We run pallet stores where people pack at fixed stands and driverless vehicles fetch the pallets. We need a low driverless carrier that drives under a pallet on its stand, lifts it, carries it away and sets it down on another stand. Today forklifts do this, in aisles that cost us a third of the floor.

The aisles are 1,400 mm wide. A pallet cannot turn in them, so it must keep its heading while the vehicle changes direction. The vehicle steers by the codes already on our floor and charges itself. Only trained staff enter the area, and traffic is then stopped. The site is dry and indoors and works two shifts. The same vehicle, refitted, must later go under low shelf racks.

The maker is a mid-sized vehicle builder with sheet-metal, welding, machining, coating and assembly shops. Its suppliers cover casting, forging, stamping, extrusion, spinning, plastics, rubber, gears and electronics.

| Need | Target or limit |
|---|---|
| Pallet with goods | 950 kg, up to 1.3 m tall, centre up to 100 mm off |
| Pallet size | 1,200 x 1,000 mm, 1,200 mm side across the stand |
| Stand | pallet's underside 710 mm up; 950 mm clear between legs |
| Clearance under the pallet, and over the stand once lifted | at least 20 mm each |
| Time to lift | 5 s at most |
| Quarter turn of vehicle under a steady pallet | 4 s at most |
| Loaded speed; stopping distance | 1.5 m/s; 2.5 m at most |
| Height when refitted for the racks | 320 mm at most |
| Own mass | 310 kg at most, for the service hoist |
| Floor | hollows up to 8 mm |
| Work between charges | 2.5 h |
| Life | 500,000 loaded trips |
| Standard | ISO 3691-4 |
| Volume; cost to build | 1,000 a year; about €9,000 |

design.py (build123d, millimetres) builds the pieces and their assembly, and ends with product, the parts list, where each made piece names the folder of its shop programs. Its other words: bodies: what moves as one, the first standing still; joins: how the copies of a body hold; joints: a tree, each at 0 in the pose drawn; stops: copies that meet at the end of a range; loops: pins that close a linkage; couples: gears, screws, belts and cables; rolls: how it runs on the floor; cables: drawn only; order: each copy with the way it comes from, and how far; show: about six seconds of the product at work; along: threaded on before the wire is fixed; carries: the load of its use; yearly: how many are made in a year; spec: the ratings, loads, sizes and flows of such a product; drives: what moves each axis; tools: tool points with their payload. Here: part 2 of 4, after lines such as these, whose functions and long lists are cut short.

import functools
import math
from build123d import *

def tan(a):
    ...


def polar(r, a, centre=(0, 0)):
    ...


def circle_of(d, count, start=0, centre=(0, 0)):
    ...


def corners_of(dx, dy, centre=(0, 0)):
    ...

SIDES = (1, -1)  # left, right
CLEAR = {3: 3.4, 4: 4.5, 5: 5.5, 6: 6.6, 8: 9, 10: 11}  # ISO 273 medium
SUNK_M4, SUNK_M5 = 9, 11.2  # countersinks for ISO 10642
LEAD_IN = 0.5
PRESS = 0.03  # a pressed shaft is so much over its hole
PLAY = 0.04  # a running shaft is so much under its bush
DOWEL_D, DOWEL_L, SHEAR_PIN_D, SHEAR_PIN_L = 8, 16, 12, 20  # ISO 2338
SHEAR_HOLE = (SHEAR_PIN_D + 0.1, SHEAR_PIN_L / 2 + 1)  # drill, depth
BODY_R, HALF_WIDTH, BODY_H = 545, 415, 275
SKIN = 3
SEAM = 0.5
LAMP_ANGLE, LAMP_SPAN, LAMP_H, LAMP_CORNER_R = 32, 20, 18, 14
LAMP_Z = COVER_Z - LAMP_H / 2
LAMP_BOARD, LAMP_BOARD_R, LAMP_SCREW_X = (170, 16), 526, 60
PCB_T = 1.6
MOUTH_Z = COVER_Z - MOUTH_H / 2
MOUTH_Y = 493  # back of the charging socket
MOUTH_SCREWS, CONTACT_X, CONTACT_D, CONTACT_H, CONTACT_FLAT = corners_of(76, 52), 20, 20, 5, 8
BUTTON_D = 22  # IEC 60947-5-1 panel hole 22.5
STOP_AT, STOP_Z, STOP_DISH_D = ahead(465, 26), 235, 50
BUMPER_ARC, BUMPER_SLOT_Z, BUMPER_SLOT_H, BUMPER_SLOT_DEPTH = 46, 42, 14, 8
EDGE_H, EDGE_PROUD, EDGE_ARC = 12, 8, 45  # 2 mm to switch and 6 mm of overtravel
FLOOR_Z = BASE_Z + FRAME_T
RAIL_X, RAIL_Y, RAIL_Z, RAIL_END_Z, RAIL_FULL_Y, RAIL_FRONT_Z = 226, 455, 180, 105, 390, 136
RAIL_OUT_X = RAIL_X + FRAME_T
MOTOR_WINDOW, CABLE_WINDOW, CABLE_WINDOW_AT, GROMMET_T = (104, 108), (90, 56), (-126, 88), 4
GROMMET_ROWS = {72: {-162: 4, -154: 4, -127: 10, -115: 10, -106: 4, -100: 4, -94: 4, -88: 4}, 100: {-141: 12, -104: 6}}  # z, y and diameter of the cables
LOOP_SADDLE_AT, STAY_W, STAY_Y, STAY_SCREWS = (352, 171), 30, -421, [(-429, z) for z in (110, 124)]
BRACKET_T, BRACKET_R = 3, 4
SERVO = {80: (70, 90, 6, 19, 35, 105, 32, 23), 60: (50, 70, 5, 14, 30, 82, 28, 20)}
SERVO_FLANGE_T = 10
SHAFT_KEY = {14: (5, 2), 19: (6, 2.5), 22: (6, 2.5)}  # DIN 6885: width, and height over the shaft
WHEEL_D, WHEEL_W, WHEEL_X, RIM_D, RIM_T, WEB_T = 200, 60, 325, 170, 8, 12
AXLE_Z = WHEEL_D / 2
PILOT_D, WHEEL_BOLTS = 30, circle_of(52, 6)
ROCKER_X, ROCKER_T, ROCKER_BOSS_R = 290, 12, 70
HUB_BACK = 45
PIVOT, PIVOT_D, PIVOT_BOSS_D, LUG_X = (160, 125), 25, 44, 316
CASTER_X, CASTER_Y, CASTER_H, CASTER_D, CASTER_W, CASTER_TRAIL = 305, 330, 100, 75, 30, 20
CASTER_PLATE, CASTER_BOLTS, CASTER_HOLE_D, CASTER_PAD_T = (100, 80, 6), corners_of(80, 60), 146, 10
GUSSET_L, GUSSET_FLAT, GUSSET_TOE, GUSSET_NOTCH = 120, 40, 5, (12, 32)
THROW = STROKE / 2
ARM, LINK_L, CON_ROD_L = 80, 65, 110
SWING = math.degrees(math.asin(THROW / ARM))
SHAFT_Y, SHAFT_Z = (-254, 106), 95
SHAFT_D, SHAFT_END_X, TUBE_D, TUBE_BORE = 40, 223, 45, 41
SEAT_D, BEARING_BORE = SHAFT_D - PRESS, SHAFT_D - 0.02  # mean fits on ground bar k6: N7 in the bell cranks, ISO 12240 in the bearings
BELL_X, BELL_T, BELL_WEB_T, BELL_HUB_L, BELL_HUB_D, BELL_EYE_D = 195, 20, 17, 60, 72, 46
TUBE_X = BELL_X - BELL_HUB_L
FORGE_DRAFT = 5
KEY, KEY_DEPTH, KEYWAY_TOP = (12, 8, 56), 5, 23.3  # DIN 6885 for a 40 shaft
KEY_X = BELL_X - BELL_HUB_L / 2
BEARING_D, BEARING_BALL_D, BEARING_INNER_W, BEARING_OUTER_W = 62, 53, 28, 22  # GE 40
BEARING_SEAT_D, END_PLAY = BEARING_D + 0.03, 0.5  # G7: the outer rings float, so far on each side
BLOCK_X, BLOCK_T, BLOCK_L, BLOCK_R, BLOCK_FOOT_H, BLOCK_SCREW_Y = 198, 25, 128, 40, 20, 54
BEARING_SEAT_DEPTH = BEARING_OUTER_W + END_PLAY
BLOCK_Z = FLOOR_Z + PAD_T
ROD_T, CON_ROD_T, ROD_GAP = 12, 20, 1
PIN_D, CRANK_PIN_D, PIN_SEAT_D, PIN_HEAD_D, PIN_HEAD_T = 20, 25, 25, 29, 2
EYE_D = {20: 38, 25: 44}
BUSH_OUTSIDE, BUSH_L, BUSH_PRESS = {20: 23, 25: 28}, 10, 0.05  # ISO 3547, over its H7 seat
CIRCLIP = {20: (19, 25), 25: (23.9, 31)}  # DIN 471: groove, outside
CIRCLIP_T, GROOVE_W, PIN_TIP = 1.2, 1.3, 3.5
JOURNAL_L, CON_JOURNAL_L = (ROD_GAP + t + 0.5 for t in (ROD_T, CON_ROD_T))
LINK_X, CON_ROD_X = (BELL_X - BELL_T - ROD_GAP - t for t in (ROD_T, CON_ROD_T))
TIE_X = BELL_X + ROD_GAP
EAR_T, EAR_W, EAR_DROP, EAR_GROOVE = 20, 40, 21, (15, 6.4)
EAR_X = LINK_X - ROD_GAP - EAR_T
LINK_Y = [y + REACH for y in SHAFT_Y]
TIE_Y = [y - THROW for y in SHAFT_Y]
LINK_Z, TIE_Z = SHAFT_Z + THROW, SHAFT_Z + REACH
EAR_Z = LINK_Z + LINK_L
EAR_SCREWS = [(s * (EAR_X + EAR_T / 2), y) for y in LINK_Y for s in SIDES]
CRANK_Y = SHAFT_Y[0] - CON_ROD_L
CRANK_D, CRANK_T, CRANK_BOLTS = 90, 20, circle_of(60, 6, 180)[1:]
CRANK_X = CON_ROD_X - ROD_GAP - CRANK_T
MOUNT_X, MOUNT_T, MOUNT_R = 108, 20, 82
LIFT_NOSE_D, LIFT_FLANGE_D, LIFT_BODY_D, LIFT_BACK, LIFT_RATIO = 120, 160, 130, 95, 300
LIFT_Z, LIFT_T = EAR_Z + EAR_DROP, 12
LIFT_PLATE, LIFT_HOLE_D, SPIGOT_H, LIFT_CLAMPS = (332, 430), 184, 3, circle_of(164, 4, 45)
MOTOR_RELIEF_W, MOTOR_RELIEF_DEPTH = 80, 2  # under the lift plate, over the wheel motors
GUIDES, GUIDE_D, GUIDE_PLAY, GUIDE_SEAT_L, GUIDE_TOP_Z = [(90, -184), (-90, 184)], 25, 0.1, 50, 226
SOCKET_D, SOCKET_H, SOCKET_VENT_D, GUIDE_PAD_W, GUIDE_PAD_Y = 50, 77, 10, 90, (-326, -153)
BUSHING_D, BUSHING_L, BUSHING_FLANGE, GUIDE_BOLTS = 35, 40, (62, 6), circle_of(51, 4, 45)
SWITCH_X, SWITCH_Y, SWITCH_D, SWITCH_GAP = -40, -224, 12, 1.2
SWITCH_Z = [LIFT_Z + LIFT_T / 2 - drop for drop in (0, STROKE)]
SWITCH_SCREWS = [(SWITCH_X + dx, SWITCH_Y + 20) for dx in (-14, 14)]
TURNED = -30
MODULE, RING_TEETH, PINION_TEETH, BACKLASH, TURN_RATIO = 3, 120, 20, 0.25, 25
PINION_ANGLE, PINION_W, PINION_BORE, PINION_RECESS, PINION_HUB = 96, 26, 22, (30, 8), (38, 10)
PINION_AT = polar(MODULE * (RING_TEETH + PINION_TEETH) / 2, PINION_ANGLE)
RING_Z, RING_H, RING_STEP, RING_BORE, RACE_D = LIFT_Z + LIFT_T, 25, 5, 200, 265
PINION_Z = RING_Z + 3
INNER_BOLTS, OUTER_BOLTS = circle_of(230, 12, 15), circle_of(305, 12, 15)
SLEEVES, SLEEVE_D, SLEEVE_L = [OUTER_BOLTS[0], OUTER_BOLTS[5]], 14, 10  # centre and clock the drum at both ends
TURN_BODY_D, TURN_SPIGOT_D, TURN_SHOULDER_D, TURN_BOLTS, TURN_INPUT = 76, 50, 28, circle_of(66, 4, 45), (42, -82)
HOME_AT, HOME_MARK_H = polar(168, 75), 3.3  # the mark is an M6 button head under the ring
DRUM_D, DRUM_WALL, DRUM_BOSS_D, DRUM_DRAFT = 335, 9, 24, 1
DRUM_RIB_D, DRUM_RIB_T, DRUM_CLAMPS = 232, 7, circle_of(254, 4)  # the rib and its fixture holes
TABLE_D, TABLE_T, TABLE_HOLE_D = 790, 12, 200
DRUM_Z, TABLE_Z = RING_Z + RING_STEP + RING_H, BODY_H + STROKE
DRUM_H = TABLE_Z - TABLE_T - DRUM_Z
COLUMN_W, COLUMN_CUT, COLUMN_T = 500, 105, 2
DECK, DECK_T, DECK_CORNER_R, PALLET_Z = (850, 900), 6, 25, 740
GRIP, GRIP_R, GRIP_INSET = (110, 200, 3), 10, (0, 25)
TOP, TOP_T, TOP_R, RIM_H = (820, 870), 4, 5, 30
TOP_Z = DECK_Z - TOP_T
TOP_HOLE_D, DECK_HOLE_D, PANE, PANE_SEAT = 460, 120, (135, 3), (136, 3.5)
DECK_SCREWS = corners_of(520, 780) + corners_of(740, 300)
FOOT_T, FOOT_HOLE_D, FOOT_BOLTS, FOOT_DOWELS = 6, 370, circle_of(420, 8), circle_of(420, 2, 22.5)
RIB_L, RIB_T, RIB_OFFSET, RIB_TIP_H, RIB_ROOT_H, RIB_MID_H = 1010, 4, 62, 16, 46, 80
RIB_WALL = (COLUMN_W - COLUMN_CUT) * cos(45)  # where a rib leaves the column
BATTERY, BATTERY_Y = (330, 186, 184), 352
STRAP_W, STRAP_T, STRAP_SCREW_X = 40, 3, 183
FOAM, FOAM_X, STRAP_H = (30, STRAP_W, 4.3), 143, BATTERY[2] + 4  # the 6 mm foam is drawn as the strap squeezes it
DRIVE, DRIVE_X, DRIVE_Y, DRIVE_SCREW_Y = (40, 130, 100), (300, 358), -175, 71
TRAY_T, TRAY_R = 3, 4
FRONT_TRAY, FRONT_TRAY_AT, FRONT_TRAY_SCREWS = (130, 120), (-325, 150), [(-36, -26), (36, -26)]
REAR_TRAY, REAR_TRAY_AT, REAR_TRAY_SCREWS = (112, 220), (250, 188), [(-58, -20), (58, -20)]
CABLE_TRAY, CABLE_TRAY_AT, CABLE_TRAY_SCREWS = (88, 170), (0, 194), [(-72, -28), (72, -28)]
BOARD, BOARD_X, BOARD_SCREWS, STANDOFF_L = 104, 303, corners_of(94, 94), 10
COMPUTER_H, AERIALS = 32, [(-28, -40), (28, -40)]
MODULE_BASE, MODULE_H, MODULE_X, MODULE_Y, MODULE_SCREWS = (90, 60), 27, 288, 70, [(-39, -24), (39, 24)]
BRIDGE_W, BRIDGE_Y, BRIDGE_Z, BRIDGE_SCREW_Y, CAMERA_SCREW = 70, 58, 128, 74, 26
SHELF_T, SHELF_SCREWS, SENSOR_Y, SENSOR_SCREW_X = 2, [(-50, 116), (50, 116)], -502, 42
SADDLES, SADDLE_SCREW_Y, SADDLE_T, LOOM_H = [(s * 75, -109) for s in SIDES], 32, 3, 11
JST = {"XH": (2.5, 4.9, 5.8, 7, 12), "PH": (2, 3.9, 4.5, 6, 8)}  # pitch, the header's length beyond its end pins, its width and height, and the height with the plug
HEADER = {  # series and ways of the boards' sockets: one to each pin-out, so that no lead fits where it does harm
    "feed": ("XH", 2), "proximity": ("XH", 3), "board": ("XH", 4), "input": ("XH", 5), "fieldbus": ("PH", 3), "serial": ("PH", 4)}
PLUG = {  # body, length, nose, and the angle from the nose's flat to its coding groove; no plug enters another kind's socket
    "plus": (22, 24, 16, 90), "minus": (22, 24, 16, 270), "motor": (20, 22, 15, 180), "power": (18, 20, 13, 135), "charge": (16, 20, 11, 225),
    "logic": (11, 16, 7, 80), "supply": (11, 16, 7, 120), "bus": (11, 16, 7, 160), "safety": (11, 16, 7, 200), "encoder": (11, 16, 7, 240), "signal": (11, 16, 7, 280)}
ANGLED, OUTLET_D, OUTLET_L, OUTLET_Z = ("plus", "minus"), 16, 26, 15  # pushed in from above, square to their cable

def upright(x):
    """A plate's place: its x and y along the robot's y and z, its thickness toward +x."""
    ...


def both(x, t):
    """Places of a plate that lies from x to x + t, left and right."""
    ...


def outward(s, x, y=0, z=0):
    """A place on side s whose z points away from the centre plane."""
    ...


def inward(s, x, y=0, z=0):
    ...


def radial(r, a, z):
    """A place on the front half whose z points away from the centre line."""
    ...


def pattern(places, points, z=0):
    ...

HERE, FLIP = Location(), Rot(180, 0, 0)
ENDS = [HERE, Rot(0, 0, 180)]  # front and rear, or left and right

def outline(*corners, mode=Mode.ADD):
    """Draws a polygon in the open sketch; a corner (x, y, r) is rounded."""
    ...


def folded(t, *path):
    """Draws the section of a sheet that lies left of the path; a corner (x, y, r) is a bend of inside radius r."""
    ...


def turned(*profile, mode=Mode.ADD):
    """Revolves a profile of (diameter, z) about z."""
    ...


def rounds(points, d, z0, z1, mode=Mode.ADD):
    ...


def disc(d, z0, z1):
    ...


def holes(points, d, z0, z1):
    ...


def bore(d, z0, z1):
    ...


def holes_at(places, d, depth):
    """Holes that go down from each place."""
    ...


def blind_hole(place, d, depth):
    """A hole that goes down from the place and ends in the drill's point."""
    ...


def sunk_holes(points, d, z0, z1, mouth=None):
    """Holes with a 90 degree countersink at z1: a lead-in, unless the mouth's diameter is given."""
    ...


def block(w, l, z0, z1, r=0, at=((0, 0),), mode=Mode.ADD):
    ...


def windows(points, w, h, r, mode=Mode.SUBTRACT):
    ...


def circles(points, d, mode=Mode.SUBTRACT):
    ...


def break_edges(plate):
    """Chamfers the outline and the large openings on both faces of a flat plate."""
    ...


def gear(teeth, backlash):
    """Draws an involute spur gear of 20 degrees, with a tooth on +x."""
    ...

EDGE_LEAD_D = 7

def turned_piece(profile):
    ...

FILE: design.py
def make_tread():
    return turned_piece([(RIM_D, 0), (WHEEL_D, 1, 4), (WHEEL_D, WHEEL_W - 1, 4), (RIM_D, WHEEL_W)])


# ---------------------------------------------------------------- Lift

def make_cross_shaft():
    """One length of ground bar, with both keyways in line."""
    with BuildPart() as shaft:
        disc(SHAFT_D, -SHAFT_END_X, SHAFT_END_X)
        chamfer(shaft.edges().filter_by(GeomType.CIRCLE), LEAD_IN)
        with BuildSketch(Plane.YZ.offset(SHAFT_D / 2 - KEY_DEPTH)):
            with Locations(*[(0, s * KEY_X) for s in SIDES]):
                SlotOverall(KEY[2], KEY[0], rotation=90)
        extrude(amount=KEY[1], mode=Mode.SUBTRACT)
    return shaft.part


def make_shaft_tube():
    """The bell cranks are pressed home against this distance tube."""
    return make_ring(TUBE_BORE, TUBE_D, 2 * TUBE_X)


BELL_EYES = [polar(ARM, 45), polar(ARM, -45)]


def bell_forging(stock=0):
    """Hub, two eyes and a web, drafted from the flat back; stock lies on the back and on the bosses."""
    back = stock * tan(FORGE_DRAFT)
    with BuildPart(mode=Mode.PRIVATE) as forging:
        with BuildSketch(Plane.XY.offset(-stock)):
            (x, y), heel = BELL_EYES[0], BELL_HUB_D / 2 - 6
            outline((-14, -heel + 6), (x - 13, -y - 17), (x + 17, -y + 13), (heel + 16, 0, 25), (x + 17, y - 13), (x - 13, y + 17), (-14, heel - 6))
            if stock:
                offset(amount=back, kind=Kind.INTERSECTION)
        extrude(amount=BELL_WEB_T + stock, taper=FORGE_DRAFT)
        fillet(forging.edges().group_by(Axis.Z)[-1], 3)
        for points, d, height in (([(0, 0)], BELL_HUB_D, BELL_HUB_L), (BELL_EYES, BELL_EYE_D, BELL_T)):
            with Locations(*[(*p, height / 2) for p in points]):
                Cone(d / 2 + back, d / 2 - (height + stock) * tan(FORGE_DRAFT), height + 2 * stock)
        web = forging.faces().filter_by(Plane.XY).sort_by(Axis.Z)[1]
        fillet([e for e in web.edges().filter_by(GeomType.CIRCLE) if min(math.dist(p, tuple(e.arc_center)[:2]) for p in [(0, 0), *BELL_EYES]) < 0.01], 2.5)
    return forging.part


def make_bell_crank():
    with BuildPart() as crank:
        add(bell_forging())
        sunk_holes([(0, 0)], SEAT_D, 0, BELL_HUB_L)
        sunk_holes(BELL_EYES, PIN_SEAT_D, 0, BELL_T)
        block(KEYWAY_TOP, KEY[0], 0, BELL_HUB_L, at=[(KEYWAY_TOP / 2, 0)], mode=Mode.SUBTRACT)
    return crank.part


def make_bearing_block():
    sole = BLOCK_Z - SHAFT_Z
    with BuildPart() as housing:
        with BuildSketch():
            half = [(BLOCK_L / 2, sole), (BLOCK_L / 2, sole + BLOCK_FOOT_H), (BLOCK_R + 0.5, sole + BLOCK_FOOT_H, 4), (BLOCK_R + 0.5, BLOCK_R, BLOCK_R)]
            outline(*half, *[(-p[0], *p[1:]) for p in half[::-1]])
            circles([(0, 0)], BEARING_BALL_D + 1)
        extrude(amount=BLOCK_T)
        sunk_holes([(0, 0)], BEARING_SEAT_D, BLOCK_T - BEARING_SEAT_DEPTH, BLOCK_T)
        holes_at([Pos(s * BLOCK_SCREW_Y, sole, BLOCK_T / 2) * Rot(90, 0, 0) for s in SIDES], CLEAR[10], BLOCK_FOOT_H)
        blind_hole(Pos(0, sole, BLOCK_T / 2) * Rot(90, 0, 0), *SHEAR_HOLE)
    return housing.part


def rod(length, shank, pin=PIN_D, t=ROD_T):
    ends = [(0, 0), (length, 0)]
    with BuildPart() as piece:
        with BuildSketch() as plan:
            circles(ends, EYE_D[pin], Mode.ADD)
            with Locations((length / 2, 0)):
                Rectangle(length, shank)
            fillet([v for v in plan.vertices() if abs(abs(v.Y) - shank / 2) < 0.01], 10)
        extrude(amount=t)
        sunk_holes(ends, BUSH_OUTSIDE[pin], 0, t)
    return piece.part


def make_lift_link():
    return rod(LINK_L, 26)


def make_tie_rod():
    return rod(SHAFT_Y[1] - SHAFT_Y[0], 22)


def make_connecting_rod():
    return rod(CON_ROD_L, 22, CRANK_PIN_D, CON_ROD_T)


def pin_tip(d, size, z):
    """The end of a pin from its circlip groove at z."""
    groove = CIRCLIP[size][0]
    return [(d, z), (groove, z), (groove, z + GROOVE_W), (d, z + GROOVE_W), (d, z + PIN_TIP - LEAD_IN), (d - 2 * LEAD_IN, z + PIN_TIP), (0, z + PIN_TIP)]


def pin_head(z=0):
    return [(0, z - PIN_HEAD_T), (PIN_HEAD_D, z - PIN_HEAD_T), (PIN_HEAD_D, z)]


CRANK_SEAT = [(PIN_SEAT_D + PRESS, 0), (PIN_SEAT_D + PRESS, BELL_T - LEAD_IN)]
ARM_PIN = [*pin_head(), *CRANK_SEAT, (PIN_D - PLAY, BELL_T + LEAD_IN), *pin_tip(PIN_D - PLAY, PIN_D, BELL_T + JOURNAL_L)]
DRIVE_PIN = [*[(d, -z) for d, z in pin_tip(PIN_D - PLAY, PIN_D, JOURNAL_L)[::-1]], (PIN_D - PLAY, -0.9), (PIN_HEAD_D, -0.9), (PIN_HEAD_D, 0), *CRANK_SEAT,
             (CRANK_PIN_D - PLAY, BELL_T), *pin_tip(CRANK_PIN_D - PLAY, CRANK_PIN_D, BELL_T + CON_JOURNAL_L)]
EAR_NECK = [(EAR_T - s * EAR_GROOVE[1]) / 2 for s in SIDES]
EAR_PIN = [*pin_head(-JOURNAL_L), (PIN_D - PLAY, -JOURNAL_L), (PIN_D - PLAY, EAR_NECK[0]), *[(EAR_GROOVE[0], z) for z in EAR_NECK], (PIN_D - PLAY, EAR_NECK[1]),
           (PIN_D - PLAY, EAR_T), (PIN_D - PLAY - 2, EAR_T + 1), (0, EAR_T + 1)]
CRANK_PIN = [(0, CRANK_T), (CRANK_PIN_D - PLAY, CRANK_T), *pin_tip(CRANK_PIN_D - PLAY, CRANK_PIN_D, CRANK_T + CON_JOURNAL_L)]
CRANK_PILOT_DEPTH, CRANK_SINK = 5, (14.5, 9)


def make_arm_pin():
    return turned_piece(ARM_PIN)


def make_drive_pin():
    return turned_piece(DRIVE_PIN)


def make_ear_pin():
    """Slips in by hand; the tip of a screw from above stands in its groove."""
    return turned_piece(EAR_PIN)


def make_lift_crank():
    pin = turned_piece(CRANK_PIN)
    with BuildPart() as crank:
        turned((0, CRANK_PILOT_DEPTH), (PILOT_D, CRANK_PILOT_DEPTH), (PILOT_D, LEAD_IN), (PILOT_D + 2 * LEAD_IN, 0), (CRANK_D, 0), (CRANK_D, CRANK_T), (0, CRANK_T))
        with Locations((-THROW, 0)):
            add(pin)
        holes(CRANK_BOLTS, CLEAR[8], 0, CRANK_T)
        holes(CRANK_BOLTS, CRANK_SINK[0], CRANK_T - CRANK_SINK[1], CRANK_T)
        blind_hole(Pos(-THROW, 0) * FLIP, SHEAR_PIN_D, SHEAR_HOLE[1])  # H7: the shear pin is pressed in with the crank pin on the anvil
        chamfer(crank.edges().filter_by(GeomType.CIRCLE).sort_by_distance((-THROW, 0, 0))[0], LEAD_IN)
    return crank.part


def make_lift_plate():
    """Faced after welding. The spigot for the slewing ring and the reducer's seat are cut in one setting, and so fix the mesh."""
    (w, l), (px, py), lobe = (v / 2 for v in LIFT_PLATE), PINION_AT, TURN_BODY_D / 2 + 1
    with BuildPart() as plate:
        with BuildSketch():
            notch = (CON_ROD_X - 7, LINK_Y[0] - EAR_W / 2)  # clears the connecting rod's eye and pin
            outline((-w, -l, 10), (notch[0], -l, 6), (*notch, 4), (w, notch[1], 4), (w, l, 10),
                    (px + 65, l, 20), (px + 35, py + lobe, 15), (px - 35, py + lobe, 15), (px - 100, l, 20), (-w, l, 10))
        extrude(amount=LIFT_T)
        spigot, top = RING_BORE - PLAY, LIFT_T + SPIGOT_H
        turned((0, LIFT_T), (spigot, LIFT_T), (spigot, top - LEAD_IN), (spigot - 2 * LEAD_IN, top), (0, top))
        with BuildSketch() as opening:
            Circle(LIFT_HOLE_D / 2)
            circles(LIFT_CLAMPS, 26)  # lugs for the milling fixture
            fillet([v for v in opening.vertices() if abs(math.hypot(v.X, v.Y) - LIFT_HOLE_D / 2) < 0.01 and abs(v.Y) > 1], 3)
            circles(LIFT_CLAMPS, CLEAR[6], Mode.ADD)
        extrude(amount=top, mode=Mode.SUBTRACT)
        block(LIFT_PLATE[0], MOTOR_RELIEF_W, 0, MOTOR_RELIEF_DEPTH, mode=Mode.SUBTRACT)
        holes(GUIDES, BUSHING_D, 0, LIFT_T)
        holes([PINION_AT], TURN_SPIGOT_D, 0, LIFT_T)
        holes(INNER_BOLTS, 10, 0, LIFT_T)
        holes(EAR_SCREWS, CLEAR[6], 0, LIFT_T)
        holes([HOME_AT], SWITCH_D, 0, LIFT_T)
        holes([(gx + x, gy + y) for gx, gy in GUIDES for x, y in GUIDE_BOLTS], 5, 0, LIFT_T)
        sunk_holes([(px + x, py + y) for x, y in TURN_BOLTS], CLEAR[5], 0, LIFT_T, SUNK_M5)
    return plate.part


def make_lift_ear():
    with BuildPart() as ear:
        with BuildSketch():
            half = EAR_W / 2
            outline((-half, EAR_DROP), (-half, -half, half - 2), (half, -half, half - 2), (half, EAR_DROP))
        extrude(amount=EAR_T)
        sunk_holes([(0, 0)], PIN_D, 0, EAR_T)
        holes_at([Pos(0, EAR_DROP, EAR_T / 2) * Rot(-90, 0, 0)], 6, EAR_DROP)
    return ear.part


GUIDE_L = GUIDE_TOP_Z - BLOCK_Z - SOCKET_H
GUIDE_POST = [(0, -GUIDE_SEAT_L), (GUIDE_D + PRESS - 2, -GUIDE_SEAT_L), (GUIDE_D + PRESS, 1 - GUIDE_SEAT_L), (GUIDE_D + PRESS, 0),
              (GUIDE_D - GUIDE_PLAY, LEAD_IN), (GUIDE_D - GUIDE_PLAY, GUIDE_L - 1), (GUIDE_D - GUIDE_PLAY - 2, GUIDE_L), (0, GUIDE_L)]


def make_guide_post():
    return turned_piece(GUIDE_POST)


def make_switch_bracket():
    web = SWITCH_Y - BRACKET_T
    with BuildPart() as bracket:
        with BuildSketch(Plane.YZ.offset(SWITCH_X)):
            folded(BRACKET_T, (web, SWITCH_Z[0] + 16), (web, FLOOR_Z, BRACKET_R), (SWITCH_SCREWS[0][1] + 10, FLOOR_Z))
        extrude(amount=24, both=True)
        holes_at([Pos(SWITCH_X, web, z) * Rot(90, 0, 0) for z in SWITCH_Z], SWITCH_D + 0.5, BRACKET_T)
        holes(SWITCH_SCREWS, CLEAR[5], FLOOR_Z, FLOOR_Z + BRACKET_T)
    return bracket.part


# ---------------------------------------------------------------- Turntable and pedestal

PINION_KEY_W, PINION_KEYWAY_TOP = SHAFT_KEY[PINION_BORE][0], 13.8  # DIN 6885 for a 22 shaft


def make_pinion():
    with BuildPart() as pinion:
        with BuildSketch():
            gear(PINION_TEETH, BACKLASH)
        extrude(amount=PINION_W)
        disc(PINION_HUB[0], -PINION_HUB[1], 0)
        sunk_holes([(0, 0)], PINION_BORE, -PINION_HUB[1], PINION_W - PINION_RECESS[1])
        bore(PINION_RECESS[0], PINION_W - PINION_RECESS[1], PINION_W)
        block(PINION_KEYWAY_TOP, PINION_KEY_W, -PINION_HUB[1], PINION_W, at=[(PINION_KEYWAY_TOP / 2, 0)], mode=Mode.SUBTRACT)
    return pinion.part


def drum_casting(stock=0):
    """A wall with twelve bosses and a rib, drafted both ways from the middle."""
    middle, wall, foot, top = DRUM_H / 2, DRUM_D - 2 * DRUM_WALL, -stock, DRUM_H + stock
    draft, low, high = 2 * (middle + stock) * tan(DRUM_DRAFT), middle - DRUM_RIB_T / 2, middle + DRUM_RIB_T / 2
    boss = turned_piece([(0, foot), (DRUM_BOSS_D - draft, foot), (DRUM_BOSS_D, middle), (DRUM_BOSS_D - draft, top), (0, top)])
    with BuildPart(mode=Mode.PRIVATE) as drum:
        turned((wall + draft, foot), (DRUM_D - draft, foot), (DRUM_D, middle), (DRUM_D - draft, top), (wall + draft, top),
               (wall, high, 4), (DRUM_RIB_D + 1, high), (DRUM_RIB_D, middle), (DRUM_RIB_D + 1, low), (wall, low, 4))
        with PolarLocations(math.hypot(*OUTER_BOLTS[0]), len(OUTER_BOLTS), 15):
            add(boss)
    return drum.part


def make_drum():
    with BuildPart() as drum:
        add(drum_casting())
        holes(OUTER_BOLTS, CLEAR[10], 0, DRUM_H)
        holes(DRUM_CLAMPS, CLEAR[6], 0, DRUM_H)
        holes(SLEEVES, SLEEVE_D, 0, SLEEVE_L / 2)
        holes(SLEEVES, SLEEVE_D, DRUM_H - SLEEVE_L / 2, DRUM_H)
    return drum.part


def make_turntable_plate():
    with BuildPart() as plate:
        with BuildSketch():
            Circle(TABLE_D / 2)
            circles([(0, 0)], TABLE_HOLE_D)
            circles(OUTER_BOLTS, CLEAR[10])
            circles(FOOT_BOLTS, 10)
        extrude(amount=TABLE_T)
        break_edges(plate)
        sunk_holes(FOOT_DOWELS, DOWEL_D, 0, TABLE_T)
        for at in SLEEVES:
            blind_hole(Pos(*at) * FLIP, SLEEVE_D, SLEEVE_L / 2 + 0.5)
    return plate.part


def octagon(half, r):
    """The corners of the column's section, for a given half width."""
    short = COLUMN_W / 2 - COLUMN_CUT - (COLUMN_W / 2 - half) * tan(22.5)
    upper = [(half, short, r), (short, half, r), (-short, half, r), (-half, short, r)]
    return upper + [(-x, -y, r) for x, y, r in upper]


def make_pedestal_foot():
    with BuildPart() as foot:
        with BuildSketch():
            outline(*octagon(COLUMN_W / 2 - COLUMN_T - 0.1, 2 * BRACKET_R))
            circles([(0, 0)], FOOT_HOLE_D)
            circles(FOOT_BOLTS, CLEAR[10])
            circles(FOOT_DOWELS, DOWEL_D + 0.3)
        extrude(amount=FOOT_T)
    return foot.part


RIBS = [Rot(0, 0, a) * Pos(0, RIB_OFFSET + RIB_T / 2, 0) * Rot(90, 0, 0) for a in (45, 225, 135, 315)]


def make_column_half():
    height = TOP_Z - TABLE_Z
    with BuildPart() as column:
        with BuildSketch():
            folded(COLUMN_T, (COLUMN_W / 2, 0), *octagon(COLUMN_W / 2, BRACKET_R)[:4], (-COLUMN_W / 2, 0))
        extrude(amount=height)
        with Locations(*[Pos(0, 0, height) * rib * Pos(0, 0, RIB_T / 2) for rib in RIBS]):
            Box(RIB_L, 2 * RIB_ROOT_H, RIB_T + 0.6, mode=Mode.SUBTRACT)
    return column.part


def rib(slot_at):
    """Runs from corner to corner of the top, and is halved over the two ribs that cross it."""
    with BuildPart() as piece:
        with BuildSketch():
            half = [(RIB_L / 2, 0), (RIB_L / 2, -RIB_TIP_H, 4), (RIB_WALL + 15, -RIB_ROOT_H), (RIB_WALL - 15, -RIB_ROOT_H, 10), (RIB_WALL - 60, -RIB_MID_H, 20)]
            outline(*half, *[(-p[0], *p[1:]) for p in half[::-1]])
            with Locations(*[(s * RIB_OFFSET, slot_at) for s in SIDES]):
                Rectangle(RIB_T + 0.3, RIB_MID_H + 0.4, mode=Mode.SUBTRACT)
        extrude(amount=RIB_T)
    return piece.part


def make_lower_rib():
    return rib(0)


def make_upper_rib():
    return rib(-RIB_MID_H)


def make_pedestal_top():
    relief = TOP_R + TOP_T + 2
    with BuildPart() as top:
        for plane, across, along in ((Plane.XZ, *TOP), (Plane.YZ, *TOP[::-1])):
            with BuildSketch(plane):
                folded(TOP_T, (across / 2, TOP_T - RIM_H), (across / 2, TOP_T, TOP_R), (-across / 2, TOP_T, TOP_R), (-across / 2, TOP_T - RIM_H))
            extrude(amount=along / 2 - relief, both=True)
        bore(TOP_HOLE_D, 0, TOP_T)
        holes(DECK_SCREWS, 4, 0, TOP_T)
    return top.part


def make_deck_board():
    with BuildPart() as deck:
        block(*DECK, 0, DECK_T, DECK_CORNER_R)
        bore(DECK_HOLE_D, 0, DECK_T)
        bore(PANE_SEAT[0], DECK_T - PANE_SEAT[1], DECK_T)
        sunk_holes(DECK_SCREWS, CLEAR[4], 0, DECK_T, SUNK_M4)
    return deck.part


def make_camera_pane():
    with BuildPart() as pane:
        disc(PANE[0], 0, PANE[1])
    return pane.part


def make_grip_pad():
    with BuildPart() as pad:
        block(*GRIP[:2], 0, GRIP[2], GRIP_R)
    return pad.part


# ---------------------------------------------------------------- Trays, brackets and boards

def tray(size, screws):
    """Its top face is z = 0, and its flange lies against the rail at x = 0."""
    width, length = size
    with BuildSketch(Plane.XZ, mode=Mode.PRIVATE) as section:
        folded(TRAY_T, (width, 0), (0, 0, TRAY_R), (0, screws[0][1] - 8))
    extrude(section.sketch, length / 2, both=True)
    holes_at(pattern([upright(TRAY_T)], screws), CLEAR[5], TRAY_T)


def make_front_tray():
    with BuildPart() as piece:
        tray(FRONT_TRAY, FRONT_TRAY_SCREWS)
        block(2 * GUSSET_NOTCH[0], GUSSET_NOTCH[1], CASTER_H - FRONT_TRAY_AT[1], 0, 3, mode=Mode.SUBTRACT)  # straddles the caster gusset and its seams
        holes([(BOARD_X - RAIL_OUT_X + x, y) for x, y in BOARD_SCREWS], STANDOFF_D, -TRAY_T, 0)
    return piece.part


def make_rear_tray():
    with BuildPart() as piece:
        tray(REAR_TRAY, REAR_TRAY_SCREWS)
        holes([(MODULE_X - RAIL_OUT_X + x, s * MODULE_Y + y) for s in SIDES for x, y in MODULE_SCREWS], CLINCH[4][0], -TRAY_T, 0)
    return piece.part


TIE_SLOTS, TIE_W = corners_of(62, 100, (49, 0)), 7.6


def make_cable_tray():
    with BuildPart() as piece:
        tray(CABLE_TRAY, CABLE_TRAY_SCREWS)
        block(4, TIE_W + 2, -TRAY_T, 0, 1, TIE_SLOTS, Mode.SUBTRACT)
    return piece.part


def hat(t, r, half, height, foot):
    """Draws the section of a strap with two feet; half and height are its inside sizes."""
    folded(t, (-foot, 0), (-half, 0, r), (-half, height, r), (half, height, r), (half, 0, r), (foot, 0))


def make_camera_bridge():
    top = BRIDGE_Z - FLOOR_Z
    with BuildPart() as bridge:
        with BuildSketch(Plane.YZ):
            hat(BRACKET_T, BRACKET_R, BRIDGE_Y - 2 * BRACKET_T, top - BRACKET_T, BRIDGE_SCREW_Y + 8)
        extrude(amount=BRIDGE_W / 2, both=True)
        holes([(0, s * BRIDGE_SCREW_Y) for s in SIDES], CLEAR[5], 0, BRACKET_T)
        holes(circle_of(2 * CAMERA_SCREW, 4), 3, top - BRACKET_T, top)
    return bridge.part

def make_battery_strap():
    with BuildPart() as strap:
        with BuildSketch(Plane.XZ):
            hat(STRAP_T, BRACKET_R, BATTERY[0] / 2 + 0.5, STRAP_H, STRAP_SCREW_X + 9)
        extrude(amount=STRAP_W / 2, both=True)
        holes([(s * STRAP_SCREW_X, 0) for s in SIDES], CLEAR[5], 0, STRAP_T)
    return strap.part


def make_cable_grommet():
    """Guards and grips the cables that pass the rail; their plugs are pushed through the slits."""
    with BuildPart() as grommet:
        with BuildSketch():
            windows([CABLE_WINDOW_AT], *[size + 20 for size in CABLE_WINDOW], 10, Mode.ADD)
            for z, row in GROMMET_ROWS.items():
                with Locations(((min(row) + max(row)) / 2, z)):
                    Rectangle(max(row) - min(row) + 14, 0.6, mode=Mode.SUBTRACT)
                for y, d in row.items():
                    circles([(y, z)], d)
        extrude(amount=GROMMET_T)
    return grommet.part


def make_button_stay():
    """Stands under the cover beside a stop button, and takes a blow on it to the rail."""
    low, high = STAY_SCREWS[0][1] - 10, STOP_Z - SKIN - SEAM
    with BuildPart() as stay:
        block(STAY_W, high - low, 0, BRACKET_T, 4, [(STAY_Y, (low + high) / 2)])
        holes(STAY_SCREWS, CLEAR[5], 0, BRACKET_T)
    return stay.part


def make_control_board():
    with BuildPart() as board:
        block(BOARD, BOARD, 0, PCB_T)
        holes(BOARD_SCREWS, 3.2, 0, PCB_T)
    return board.part


def make_lamp_board():
    with BuildPart() as board:
        block(*LAMP_BOARD, 0, PCB_T)
        holes([(s * LAMP_SCREW_X, 0) for s in SIDES], 3.2, 0, PCB_T)
    return board.part


# ---------------------------------------------------------------- Standard parts

CAP_HEAD = {3: (5.5, 2.5), 4: (7, 3), 5: (8.5, 4), 6: (10, 5), 8: (13, 6), 10: (16, 8)}  # ISO 4762: head, key
CLINCH = {4: (5.4, 7.9), 5: (6.4, 8.7)}  # shank, body
STANDOFF_D = 4.2


def hexagon(flats, z0, z1, mode=Mode.ADD):
    with BuildSketch(Plane.XY.offset(z0), mode=Mode.PRIVATE) as plan:
        RegularPolygon(flats / 2, 6, major_radius=False)
    extrude(plan.sketch, z1 - z0, mode=mode)


@functools.cache
def make_screw(d, length, head="cap"):
    """ISO 4762 cap, ISO 7380 button or ISO 10642 countersunk."""
    tip, (cap, key) = [(0, -length), (0.8 * d, -length), (d, 0.1 * d - length)], CAP_HEAD[d]
    top = {"cap": [(d, 0), (cap, 0), (cap, 0.9 * d), (cap - 0.2 * d, d), (0, d)],
           "button": [(d, 0), (1.9 * d, 0), (1.9 * d, 0.15 * d), (1.2 * d, 0.55 * d, 0.5 * d), (0, 0.55 * d)],
           "sunk": [(d, -0.62 * d), (2.24 * d, 0), (0, 0)]}[head]
    with BuildPart() as screw:
        turned(*tip, *top)
        hexagon(key if head == "cap" else (d + 1) / 2, top[-1][1] - 0.45 * d, top[-1][1], Mode.SUBTRACT)
    return screw.part


def make_tapping_screw():
    with BuildPart() as screw:
        turned((0, -9.5), (0.6, -9.5), (2.9, -7.2), (2.9, 0), (5.5, 0), (5.5, 1.4), (3.6, 2.4), (0, 2.4))
        block(3, 0.7, 1, 2.4, mode=Mode.SUBTRACT)
        block(0.7, 3, 1, 2.4, mode=Mode.SUBTRACT)
    return screw.part


def make_nut(d, flats, height):
    with BuildPart() as nut:
        hexagon(flats, 0, height)
        bore(d, 0, height)
    return nut.part


def make_ring(inside, outside, length):
    with BuildPart() as ring:
        disc(outside, 0, length)
        bore(inside, 0, length)
    return ring.part


def make_bush(d, length):
    return make_ring(d, BUSH_OUTSIDE[d] + BUSH_PRESS, length)


def make_clinch_nut(d):
    shank, body = CLINCH[d]
    return turned_piece([(d, -0.9), (shank, -0.9), (shank, 0), (body, 0), (body, 2), (d, 2)])


def make_pin(d, length):
    return turned_piece([(0, 0), (0.8 * d, 0), (d, 0.1 * d), (d, length - 0.1 * d), (0.8 * d, length), (0, length)])


def make_stud():
    return turned_piece([(0, 0), (4, 0), (4, 11.5), (3.1, 12), (0, 12)])


def make_circlip(d):
    groove, outside = CIRCLIP[d]
    with BuildPart() as clip:
        with BuildSketch():
            Circle(outside / 2)
            lugs = [(outside / 2, s * 3.2) for s in SIDES]
            circles(lugs, 4.6, Mode.ADD)
            circles(lugs, 2)
            circles([(0, 0)], groove)
            Rectangle(outside, 1.6, align=(Align.MIN, Align.CENTER), mode=Mode.SUBTRACT)
        extrude(amount=CIRCLIP_T)
    return clip.part


def make_key():
    with BuildPart() as key:
        with BuildSketch(Plane.YZ.offset(SHAFT_D / 2 - KEY_DEPTH)):
            SlotOverall(KEY[2] - 0.2, KEY[0], rotation=90)
        extrude(amount=KEY[1])
    return key.part


def make_bearing_inner():
    with BuildPart() as ring:
        with Locations((0, 0, BEARING_INNER_W / 2)):
            Sphere(BEARING_BALL_D / 2)
            Cylinder(BEARING_D / 2, BEARING_INNER_W, mode=Mode.INTERSECT)
        bore(BEARING_BORE, 0, BEARING_INNER_W)
    return ring.part


def make_bearing_outer():
    with BuildPart() as ring:
        disc(BEARING_D, 0, BEARING_OUTER_W)
        with Locations((0, 0, BEARING_OUTER_W / 2)):
            Sphere(BEARING_BALL_D / 2 + PLAY, mode=Mode.SUBTRACT)
    return ring.part


SPACER_L = MOUTH_Y - RAIL_Y - BRACKET_T


def make_hex_spacer():
    with BuildPart() as spacer:
        hexagon(7, 0, SPACER_L)
        disc(4, -6, 0)
        bore(4, SPACER_L - 10, SPACER_L)
    return spacer.part


def make_cable_tie():
    span = TIE_SLOTS[2][0] - TIE_SLOTS[0][0]
    with BuildPart() as tie:
        with BuildSketch(Plane.XZ):
            with Locations((0, (LOOM_H - TRAY_T) / 2)):
                RectangleRounded(span - 1.6, LOOM_H + TRAY_T + 2.4, 1.3)
                Rectangle(span - 4, LOOM_H + TRAY_T, mode=Mode.SUBTRACT)
        extrude(amount=TIE_W / 2, both=True)
        block(9, TIE_W + 2, LOOM_H, LOOM_H + 5, 1)
    return tie.part


def make_foam_pad():
    with BuildPart() as pad:
        block(*FOAM[:2], -FOAM[2], 0)
    return pad.part


def make_cable_saddle():
    with BuildPart() as saddle:
        with BuildSketch(Plane.YZ):
            hat(SADDLE_T, 1, SADDLE_SCREW_Y - 8, LOOM_H, SADDLE_SCREW_Y + 6)
        extrude(amount=6, both=True)
        holes([(0, s * SADDLE_SCREW_Y) for s in SIDES], CLEAR[4], 0, SADDLE_T)
    return saddle.part


# ---------------------------------------------------------------- Bought units

def port(kind, x, y, z, way, swivel=0):
    """A socket: its kind, and its place with z out of the mouth."""
    turn = {"+x": (0, 90, 0), "-x": (0, -90, 0), "+y": (-90, 0, 0), "-y": (90, 0, 0), "+z": (0, 0, 0), "-z": (180, 0, 0)}[way]
    return kind, Pos(x, y, z) * Rot(*turn) * Rot(0, 0, swivel)


JUNCTION_BOX = (42, 22)


def servo_ports(size):
    y = (size + JUNCTION_BOX[1]) / 2
    return {"power": port("motor", 0, y, -70, "-z"), "encoder": port("encoder", -19, y, -70, "-z")}


BOARD_SOCKETS = {"supply": "feed", "safety": "input", "battery": "fieldbus", "drives": "fieldbus", "computer": "serial", **{f"lamp {k}": "board" for k in (1, 2, 3, 4)},
                 "button": "input", "raised": "proximity", "lowered": "proximity", "home": "proximity", "sensor": "input"}
BOARD_SOCKET_AT = {name: (16 * (k % 5 - 2), 44 - 14 * (k // 5)) for k, name in enumerate(BOARD_SOCKETS)}
PORTS = {
    "servo 80": servo_ports(80),
    "servo 60": servo_ports(60),
    "drive": {name: port(kind, 0, y, DRIVE[2], "+z") for name, kind, y in (("supply", "power", 54), ("motor", "motor", 29), ("encoder", "encoder", 8), ("bus in", "bus", -9), ("bus out", "bus", -25),
                                                                           ("STO in", "safety", -41), ("STO out", "safety", -57))},
    "battery": {"plus": port("plus", -140, 68, BATTERY[2], "+z", -90), "minus": port("minus", -112, 68, BATTERY[2], "+z", -90), "switch": port("logic", -165, 40, 170, "-x"),
                "logic": port("logic", 165, 40, 170, "+x"), "data": port("bus", 165, 60, 170, "+x"),
                "charge plus": port("charge", 135, BATTERY[1] / 2, MOUTH_Z - FLOOR_Z, "+y"), "charge minus": port("charge", -135, BATTERY[1] / 2, MOUTH_Z - FLOOR_Z, "+y")},  # each lead reaches only its own socket
    "contactor": {"in": port("plus", 31, 0, MODULE_H, "+z"), "out": port("plus", -31, 0, MODULE_H, "+z", -115), "coil and mirror": port("safety", 0, 30, 13, "+y")},
    "fuses": {"plus": port("plus", -31, 0, MODULE_H, "+z", 115), "minus": port("minus", 31, 0, MODULE_H, "+z", 90), **{f"out {k + 1}": port("power", 33 - 19 * k, -30, 12, "-y") for k in range(4)}},
    "converter": {"in": port("logic", 0, 30, 13, "+y"), **{f"out {k + 1}": port("supply", 14 * k - 6, -30, 13, "-y") for k in range(3)}},
    "safety": {"supply": port("supply", 22, 30, 13, "+y"), "two hands": port("safety", 2, 30, 13, "+y"), "board": port("signal", -27, -30, 10, "-y"),
               **{name: port("safety", 13 * k - 14, -30, 10, "-y") for k, name in enumerate(("edge 1", "stop 1", "field", "reset", "STO"))},
               **{name: port("safety", 45, 14 * k - 18, 13, "+x") for k, name in enumerate(("coil and mirror", "stop 2", "edge 2"))}},
    "computer": {name: port(kind, 18 * k - 27, 40, COMPUTER_H, "+z") for k, (name, kind) in enumerate((("supply", "supply"), ("board", "bus"), ("camera 1", "signal"), ("camera 2", "signal")))},
    "camera": {"link": port("signal", 0, -18, 15, "-y")},
    "sensor": {"link": port("signal", 18, 24, 48, "+z"), "field": port("safety", -18, 24, 48, "+z")},
    "stop": {"link": port("safety", 0, 0, -36, "-z")},
    "start": {"link": port("signal", 5.7, 0, -26, "-z"), "reset": port("safety", -5.7, 0, -26, "-z")},
    "main": {"link": port("logic", 0, 0, -26, "-z")},
    "board": {name: port(BOARD_SOCKETS[name], *at, PCB_T, "+z") for name, at in BOARD_SOCKET_AT.items()},
    "lamp": {"link": port("board", 0, 0, 0, "-z")},
}
NOSE_L = 7


def plug_nose(kind):
    """Round, with a flat that keys it and a groove that codes it."""
    _, _, d, code = PLUG[kind]
    with BuildPart(mode=Mode.PRIVATE) as nose:
        disc(d, -NOSE_L, 0)
        block(2, d, -NOSE_L, 0, at=[(d / 2, 0)], mode=Mode.SUBTRACT)
        holes([polar(d / 2, code)], 0.35 * d, -NOSE_L, 0)
    return nose.part


def outlet(kind):
    """Where the cable leaves a plug, with z along the cable."""
    if kind in HEADER:
        return Pos(0, 0, JST[HEADER[kind][0]][-1])
    return Pos(OUTLET_L, 0, OUTLET_Z) * Rot(0, 90, 0) if kind in ANGLED else Pos(0, 0, PLUG[kind][1])


def sockets(unit):
    for kind, place in PORTS[unit].values():
        add(place * plug_nose(kind), mode=Mode.SUBTRACT)


def make_plug(kind):
    d, length, *_ = PLUG[kind]
    with BuildPart() as plug:
        if kind in ANGLED:
            disc(d, 0, length)
            with Locations(outlet(kind) * Pos(0, 0, -OUTLET_L / 2)):
                Cylinder(OUTLET_D / 2, OUTLET_L)
        else:
            turned((0, 0), (d, 0), (d, 0.6 * length), (0.7 * d, length), (0, length))
        add(plug_nose(kind))
    return plug.part


def make_board_plug(kind):
    series, ways = HEADER[kind]
    pitch, ends, width, shroud, height = JST[series]
    length = (ways - 1) * pitch + ends
    with BuildPart() as plug:
        block(length, width, 0, shroud)
        block(length - 1.5, width - 1.6, shroud, height)
    return plug.part


LUG_L, LUG_T, M6_NUT_H = 24, 1.5, 5.2


def make_cable_lug():
    with BuildPart() as lug:
        block(20, 12, 0, LUG_T, 3, [(4, 0)])
        with Locations((LUG_L - 6, 0, 4)):
            Cylinder(4, 12, rotation=(0, 90, 0))
        bore(6.4, 0, LUG_T)
    return lug.part


def servo_case(size, z0, z1):
    """A length of the motor's case, with its corners cleared for the screws."""
    block(size, size, z0, z1)
    block(size * 0.42, size * 0.42, z0, z1, 4, corners_of(size, size), Mode.SUBTRACT)


def keyed_shaft(d, z0, z1, play=0, mode=Mode.ADD):
    width, reach = SHAFT_KEY[d][0] + play, d / 2 + SHAFT_KEY[d][1] + play
    rounds([(0, 0)], d + play, z0, z1, mode)
    block(reach, width, z0, z1, at=[(reach / 2, 0)], mode=mode)


def make_servo_stator(size):
    spigot, bolts, screw, shaft, _, length, _, _ = SERVO[size]
    with BuildPart() as stator:
        servo_case(size, -length, 0)
        block(size, size, -SERVO_FLANGE_T, 0, 5)
        disc(spigot - 0.02, 0, 3)
        block(*JUNCTION_BOX, -70, -48, 1, [(-7, (size + JUNCTION_BOX[1]) / 2)])
        holes(circle_of(bolts, 4, 45), CLEAR[screw], -SERVO_FLANGE_T, 0)
        bore(shaft + 1.06, -length, 3)
        bore(size / 2 + 1, 14 - length, -18)
        sockets(f"servo {size}")
    return stator.part


def make_servo_rotor(size):
    _, _, _, shaft, reach, length, brake, _ = SERVO[size]
    with BuildPart() as rotor:
        disc(shaft + 1, -length - brake - 6, 4)
        keyed_shaft(shaft, 4, reach)
        disc(size / 2, 14.1 - length, -18.1)  # magnets
        disc(size * 0.6, -length - 8, -length - 3)  # brake disc
        disc(size * 0.45, -length - brake - 8, -length - brake - 6)  # code disc
    return rotor.part


def make_servo_brake(size):
    _, _, _, shaft, _, length, brake, _ = SERVO[size]
    with BuildPart() as case:
        servo_case(size, -length - brake, -length)
        bore(shaft + 3, -length - brake, -length)
        bore(size * 0.6 + 2, -length - 8.3, -length)
    return case.part


def make_servo_encoder(size):
    *_, length, brake, encoder = SERVO[size]
    with BuildPart() as cap:
        disc(size - 6, -length - brake - encoder, -length - brake)
        fillet(cap.edges().sort_by(Axis.Z)[0], 4)
        bore(size * 0.45 + 3, -length - brake - 10, -length - brake)
    return cap.part


def motor_seat(size, place):
    """The recess and the tapped holes that take a servo whose flange lies at the place."""
    spigot, bolts, screw, shaft, reach, *_ = SERVO[size]
    holes_at([place * FLIP], spigot, 4)
    holes_at([place * FLIP], shaft + 12.06, reach + 2)
    holes_at([p * FLIP for p in pattern([place], circle_of(bolts, 4, 45))], screw, 2 * screw + 2)


FLANGE_T = 14


def make_reducer_housing(nose, face, flange, bolts, screw, body, back):
    """A reducer with an output flange; z = 0 is its mounting face."""
    with BuildPart() as housing:
        turned((0, -back), (body, -back), (body, -FLANGE_T), (flange, -FLANGE_T), (flange, 0), (nose - PLAY, 0), (nose - PLAY, face - 9), (nose - 2, face - 8), (0, face - 8))
        block(80, 80, -back, 18 - back, 5)
        bore(nose - 24 + 0.06, -7, face)
        bore(nose - 14 + 0.06, -7, face - 13)
        bore(16, -back, 0)
        holes(bolts, screw, -FLANGE_T, 0)
        motor_seat(80, Pos(0, 0, -back))
    return housing.part


def make_reducer_output(nose, face, bolts, pin=None):
    """The carrier in its paired bearings, with the output flange."""
    with BuildPart() as carrier:
        disc(nose - 14, -6.95, face - 13.05)
        disc(nose - 24, 0, face)
        disc(nose - 18, face - 7, face)
        turned((0, face), (PILOT_D - PLAY, face), (PILOT_D - PLAY, face + 3.5), (PILOT_D - 1, face + 4), (0, face + 4))
        bore(15, -9, 4)
        holes(bolts, 8, face - 16, face)
        if pin:
            sunk_holes([pin], SHEAR_HOLE[0], face - SHEAR_HOLE[1], face)  # a slip fit, so that no press loads the bearings
    return carrier.part


def make_reducer_input(size, length):
    """The keyed hub on the motor's shaft, with the sun wheel's shaft."""
    _, _, _, shaft, reach, *_ = SERVO[size]
    with BuildPart() as sun:
        disc(shaft + 12, 4, reach + 1.9)
        if length > reach:
            disc(14, reach, length)
        keyed_shaft(shaft, 4, reach + 0.3, 0.02, Mode.SUBTRACT)
    return sun.part


TURN_MOTOR = Plane((TURN_INPUT[0], 0, TURN_INPUT[1]), (0, -1, 0), (-1, 0, 0)).location
TURN_SHAFT_Z = PINION_Z - PINION_HUB[1] - LIFT_Z
TURN_SHAFT_END = PINION_Z - LIFT_Z + PINION_W - PINION_RECESS[1] - 1


def make_angle_housing():
    with BuildPart() as housing:
        disc(TURN_BODY_D, TURN_INPUT[1] + 30, 0)
        disc(TURN_SPIGOT_D - PLAY, 0, 4)
        block(30 + TURN_INPUT[0], 60, TURN_INPUT[1] - 30, TURN_INPUT[1] + 30, 3, [(TURN_INPUT[0] / 2 - 15, 0)])
        bore(18.06, TURN_INPUT[1] - 10, 4)
        bore(TURN_SHOULDER_D + 0.06, -45, 4)
        bore(52.06, -45, -14)
        holes(TURN_BOLTS, 5, -11, 0)
        motor_seat(60, TURN_MOTOR)
    return housing.part


def make_angle_output():
    with BuildPart() as shaft:
        disc(18, TURN_INPUT[1] - 8, TURN_SHAFT_Z)
        disc(TURN_SHOULDER_D, -40, TURN_SHAFT_Z)
        disc(52, -44.95, -14.05)
        keyed_shaft(PINION_BORE, TURN_SHAFT_Z, TURN_SHAFT_END, -0.02)
        bore(8, TURN_SHAFT_END - 19, TURN_SHAFT_END)
    return shaft.part


BALL_D = 12.7


def make_slewing_inner():
    with BuildPart() as ring:
        disc(RACE_D - 1, 0, RING_H)
        with Locations((0, 0, (RING_H + RING_STEP) / 2)):
            Torus(RACE_D / 2, BALL_D / 2)
        bore(RING_BORE, 0, RING_H)
        holes(INNER_BOLTS, CLEAR[10], 0, RING_H)
    return ring.part


def make_slewing_outer():
    top = RING_STEP + RING_H
    with BuildPart() as ring:
        with BuildSketch(Plane.XY.offset(RING_STEP)):
            gear(RING_TEETH, 0)
            circles([(0, 0)], RACE_D + 1)
        extrude(amount=RING_H)
        with Locations((0, 0, top / 2)):
            Torus(RACE_D / 2, BALL_D / 2 + 0.1, mode=Mode.SUBTRACT)
        holes(OUTER_BOLTS, 10, top - 21, top)
        holes(SLEEVES, SLEEVE_D, top - SLEEVE_L / 2, top)
        holes([HOME_AT], 6, RING_STEP, RING_STEP + 10)
    return ring.part


def make_linear_bushing():
    """Its pilot fills the lift plate's bore."""
    (flange, t), outside, end = BUSHING_FLANGE, BUSHING_D - PLAY, BUSHING_L - LIFT_T
    with BuildPart() as bushing:
        turned((GUIDE_D, -LIFT_T), (outside - 2 * LEAD_IN, -LIFT_T), (outside, LEAD_IN - LIFT_T), (outside, 0), (flange, 0), (flange, t), (BUSHING_D, t), (BUSHING_D, end), (GUIDE_D + 2, end), (GUIDE_D, end - 1))
        holes(GUIDE_BOLTS, CLEAR[5], 0, t)
    return bushing.part


def make_caster_plate():
    with BuildPart() as plate:
        block(*CASTER_PLATE[:2], -CASTER_PLATE[2], 0, 10)
        disc(30, -16, 0)
        disc(46, -16, -11)
        holes(CASTER_BOLTS, CLEAR[8], -CASTER_PLATE[2], 0)
    return plate.part


CASTER_AXLE = Pos(0, CASTER_TRAIL, CASTER_D / 2 - CASTER_H) * Rot(0, 90, 0)


def make_caster_fork():
    axle = CASTER_D / 2 - CASTER_H
    with BuildPart() as fork:
        with BuildSketch(Plane.YZ):
            outline((-24, -20), (CASTER_TRAIL - 14, axle - 17, 14), (CASTER_TRAIL + 20, axle - 17, 14), (26, -20))
            circles([(CASTER_TRAIL, axle)], 15.06)
        extrude(amount=7, both=True)
        disc(64, -22, -CASTER_PLATE[2] - 0.05)
        bore(30.06, -16.05, 0)
        bore(46.06, -16.05, -10.95)
    return fork.part


def make_caster_wheels():
    side = 8 + CASTER_W
    half = [(15, 7.1), (30, 7.1), (30, 8), (CASTER_D, 8, 3), (CASTER_D, side, 3), (56, side), (52, side - 3), (22, side - 3), (22, side), (0, side)]
    return turned_piece([(p[0], -p[1], *p[2:]) for p in half[::-1]] + half)


def make_battery():
    with BuildPart() as battery:
        block(*BATTERY[:2], 0, BATTERY[2])
        fillet(battery.edges(), 5)
        sockets("battery")
    return battery.part


UNIT_FLANGE_T = 4


def make_servo_drive():
    with BuildPart() as drive:
        block(*DRIVE[:2], 0, DRIVE[2], 2)
        block(8, 5, 10, DRIVE[2], at=[(s * DRIVE[0] / 2, 10 * k) for s in SIDES for k in range(-5, 6)], mode=Mode.SUBTRACT)
        block(DRIVE[0], 2 * DRIVE_SCREW_Y + 12, 0, UNIT_FLANGE_T, 3)
        holes([(0, s * DRIVE_SCREW_Y) for s in SIDES], CLEAR[4], 0, UNIT_FLANGE_T)
        sockets("drive")
    return drive.part


def make_module(unit):
    """Contactor, fuse block, converter or safety controller, on one size of base."""
    with BuildPart() as module:
        block(*MODULE_BASE, 0, MODULE_H, 3)
        if unit == "contactor":
            disc(38, MODULE_H, MODULE_H + 30)
        elif unit == "fuses":
            block(7, 30, MODULE_H, MODULE_H + 12, 1, [(9 * k - 13.5, 0) for k in range(4)])
        elif unit == "converter":
            block(2, 50, MODULE_H, MODULE_H + 3, at=[(6 * k, 0) for k in range(-5, 6)])
        else:
            block(60, 44, MODULE_H, MODULE_H + 3, 3)
        block(24, 24, UNIT_FLANGE_T, MODULE_H, 5, [(x + math.copysign(6, x), y + math.copysign(6, y)) for x, y in MODULE_SCREWS], Mode.SUBTRACT)
        holes(MODULE_SCREWS, CLEAR[4], 0, UNIT_FLANGE_T)
        sockets(unit)
    return module.part


def make_computer():
    with BuildPart() as computer:
        block(BOARD, BOARD, 0, COMPUTER_H, 3)
        block(20, 20, UNIT_FLANGE_T, COMPUTER_H, 4, corners_of(BOARD, BOARD), Mode.SUBTRACT)
        block(4, 60, COMPUTER_H - 6, COMPUTER_H, at=[(8 * k, 0) for k in range(-5, 6)], mode=Mode.SUBTRACT)
        holes(BOARD_SCREWS, CLEAR[3], 0, UNIT_FLANGE_T)
        holes(AERIALS, 6, COMPUTER_H - 8, COMPUTER_H)
        sockets("computer")
    return computer.part


def make_aerial():
    return turned_piece([(0, -6), (6, -6), (6, 0), (10, 0), (10, 12), (8, 42, 3), (0, 42)])


def make_camera():
    with BuildPart() as camera:
        block(2 * CAMERA_SCREW + 12, 36, 0, UNIT_FLANGE_T, 3)
        block(36, 36, 0, 30, 3)
        turned((0, 30), (42, 30), (42, 42), (32, 42), (26, 36), (20, 36), (20, 44), (0, 44))  # ring light and lens
        holes([(s * CAMERA_SCREW, 0) for s in SIDES], CLEAR[3], 0, UNIT_FLANGE_T)
        sockets("camera")
    return camera.part


def make_obstacle_sensor():
    with BuildPart() as sensor:
        block(2 * SENSOR_SCREW_X + 14, 24, 0, UNIT_FLANGE_T, 4)
        block(70, 64, 0, 18, 12)
        block(70, 20, 0, 48, 4, [(0, 22)])
        with Locations((0, -4, 33)):
            Cone(22, 26, 30)
        holes([(s * SENSOR_SCREW_X, 0) for s in SIDES], CLEAR[4], 0, UNIT_FLANGE_T)
        sockets("sensor")
    return sensor.part


SWITCH_L = 35


def make_inductive_switch():
    return turned_piece([(0, -SWITCH_L), (8, -SWITCH_L), (SWITCH_D, 3 - SWITCH_L), (SWITCH_D, -LEAD_IN), (SWITCH_D - 1, 0), (0, 0)])


def make_stop_button():
    with BuildPart() as button:
        turned((0, -36), (20, -36), (20, -16), (BUTTON_D, -15), (BUTTON_D, 0), (29, 0), (29, 6), (20, 7), (20, 12), (40, 13), (40, 21, 4), (16, 24, 20), (0, 24))
        sockets("stop")
    return button.part


def make_lit_button(unit):
    with BuildPart() as button:
        turned((0, -26), (20, -26), (20, -16), (BUTTON_D, -15), (BUTTON_D, 0), (27, 0), (25, 3), (18, 3), (18, 5, 1), (0, 5))
        sockets(unit)
    return button.part


def make_safety_edge():
    """It has 1 mm of room on each side to bulge into."""
    low, high, root, tip = BUMPER_SLOT_Z - EDGE_H / 2, BUMPER_SLOT_Z + EDGE_H / 2, BODY_R - BUMPER_SLOT_DEPTH, BODY_R + EDGE_PROUD
    with BuildPart() as edge:
        with BuildSketch(Plane.XZ.rotated((0, 0, -90 - EDGE_ARC))):
            outline((root, low), (tip, low, 5), (tip, high, 5), (root, high))
        revolve(axis=Axis.Z, revolution_arc=2 * EDGE_ARC)
        with Locations(radial(root - 2, 0, BUMPER_SLOT_Z)):
            Cylinder(EDGE_LEAD_D / 2 - 0.5, 8)
    return edge.part


# ---------------------------------------------------------------- Where the copies lie

HUBS = [outward(s, ROCKER_X, 0, AXLE_Z) * Rot(0, 0, 90 * s) for s in SIDES]
WHEEL_MOTORS = [hub * Pos(0, 0, -HUB_BACK) for hub in HUBS]
WHEELS = [hub * Pos(0, 0, WHEEL_X - ROCKER_X) for hub in HUBS]
PIVOTS = [outward(s, RAIL_OUT_X + 0.5, *PIVOT) for s in SIDES]
CASTERS = [Pos(s * CASTER_X, y, CASTER_H) for y in (-CASTER_Y, CASTER_Y) for s in SIDES]
SHAFTS = [upright(0) * Pos(y, SHAFT_Z) * Rot(0, 0, 45 + SWING) for y in SHAFT_Y]
SHAFT_ENDS = [shaft * end for shaft in SHAFTS for end in (HERE, FLIP)]
LINKS = [outward(s, LINK_X, y, LINK_Z) * Rot(0, 0, 90) for y in LINK_Y for s in SIDES]
TIES = [side * Pos(TIE_Y[0], TIE_Z) for side in both(TIE_X, ROD_T)]
LINK_PINS = [inward(s, BELL_X, y, LINK_Z) for y in LINK_Y for s in SIDES]
TIE_PINS = [outward(s, BELL_X - BELL_T, y, TIE_Z) for y in TIE_Y for s in SIDES]
DRIVE_PIN_AT = inward(1, BELL_X, TIE_Y[0], TIE_Z)
EAR_PINS = [inward(s, EAR_X + EAR_T, y, EAR_Z) for y in LINK_Y for s in SIDES]
LIFT_GEAR, CRANK = outward(1, MOUNT_X, CRANK_Y, TIE_Z), outward(1, CRANK_X, CRANK_Y, TIE_Z)
LIFT_MOTOR = LIFT_GEAR * Pos(0, 0, -LIFT_BACK)
CON_ROD = outward(1, CON_ROD_X, CRANK_Y - THROW, TIE_Z)
TURN_GEAR = Pos(*PINION_AT, LIFT_Z)
PINION = TURN_GEAR * Rot(0, 0, PINION_ANGLE + 180 - 180 / PINION_TEETH)
PINION_SEAT = PINION * Pos(0, 0, TURN_SHAFT_END + 1)
TABLE = Rot(0, 0, TURNED)
STAYS = [end * upright(RAIL_X - BRACKET_T) for end in ENDS]
SADDLE_SEATS = pattern([HERE], SADDLES, FLOOR_Z) + [inward(1, RAIL_X, *LOOP_SADDLE_AT) * Rot(0, 0, 90)]
LAMPS = [end * radial(0, s * LAMP_ANGLE, LAMP_Z) for end in ENDS for s in SIDES]
MOUTH = ENDS[1] * radial(MOUTH_Y, 0, MOUTH_Z)
CONTACTS = [MOUTH * end * Pos(-CONTACT_X, 0) * Rot(0, 0, 180) for end in ENDS]
CAMERAS = [Pos(0, 0, BRIDGE_Z - BRACKET_T) * Rot(0, 0, 90) * FLIP, Pos(0, 0, BRIDGE_Z)]
SWITCHES = [Pos(SWITCH_X, -LIFT_PLATE[1] / 2 - SWITCH_GAP, z) * Rot(-90, 0, 0) for z in SWITCH_Z]
SWITCH_REACH = SWITCH_Y + LIFT_PLATE[1] / 2 + SWITCH_GAP


def trays(at):
    return [Pos(0, *at) * side * Pos(RAIL_OUT_X, 0) for side in ENDS]


def module_at(side, end):
    return [Pos(side * MODULE_X, REAR_TRAY_AT[0] + end * MODULE_Y, REAR_TRAY_AT[1])]


def along(places, z):
    return [place * Pos(0, 0, z) for place in places]
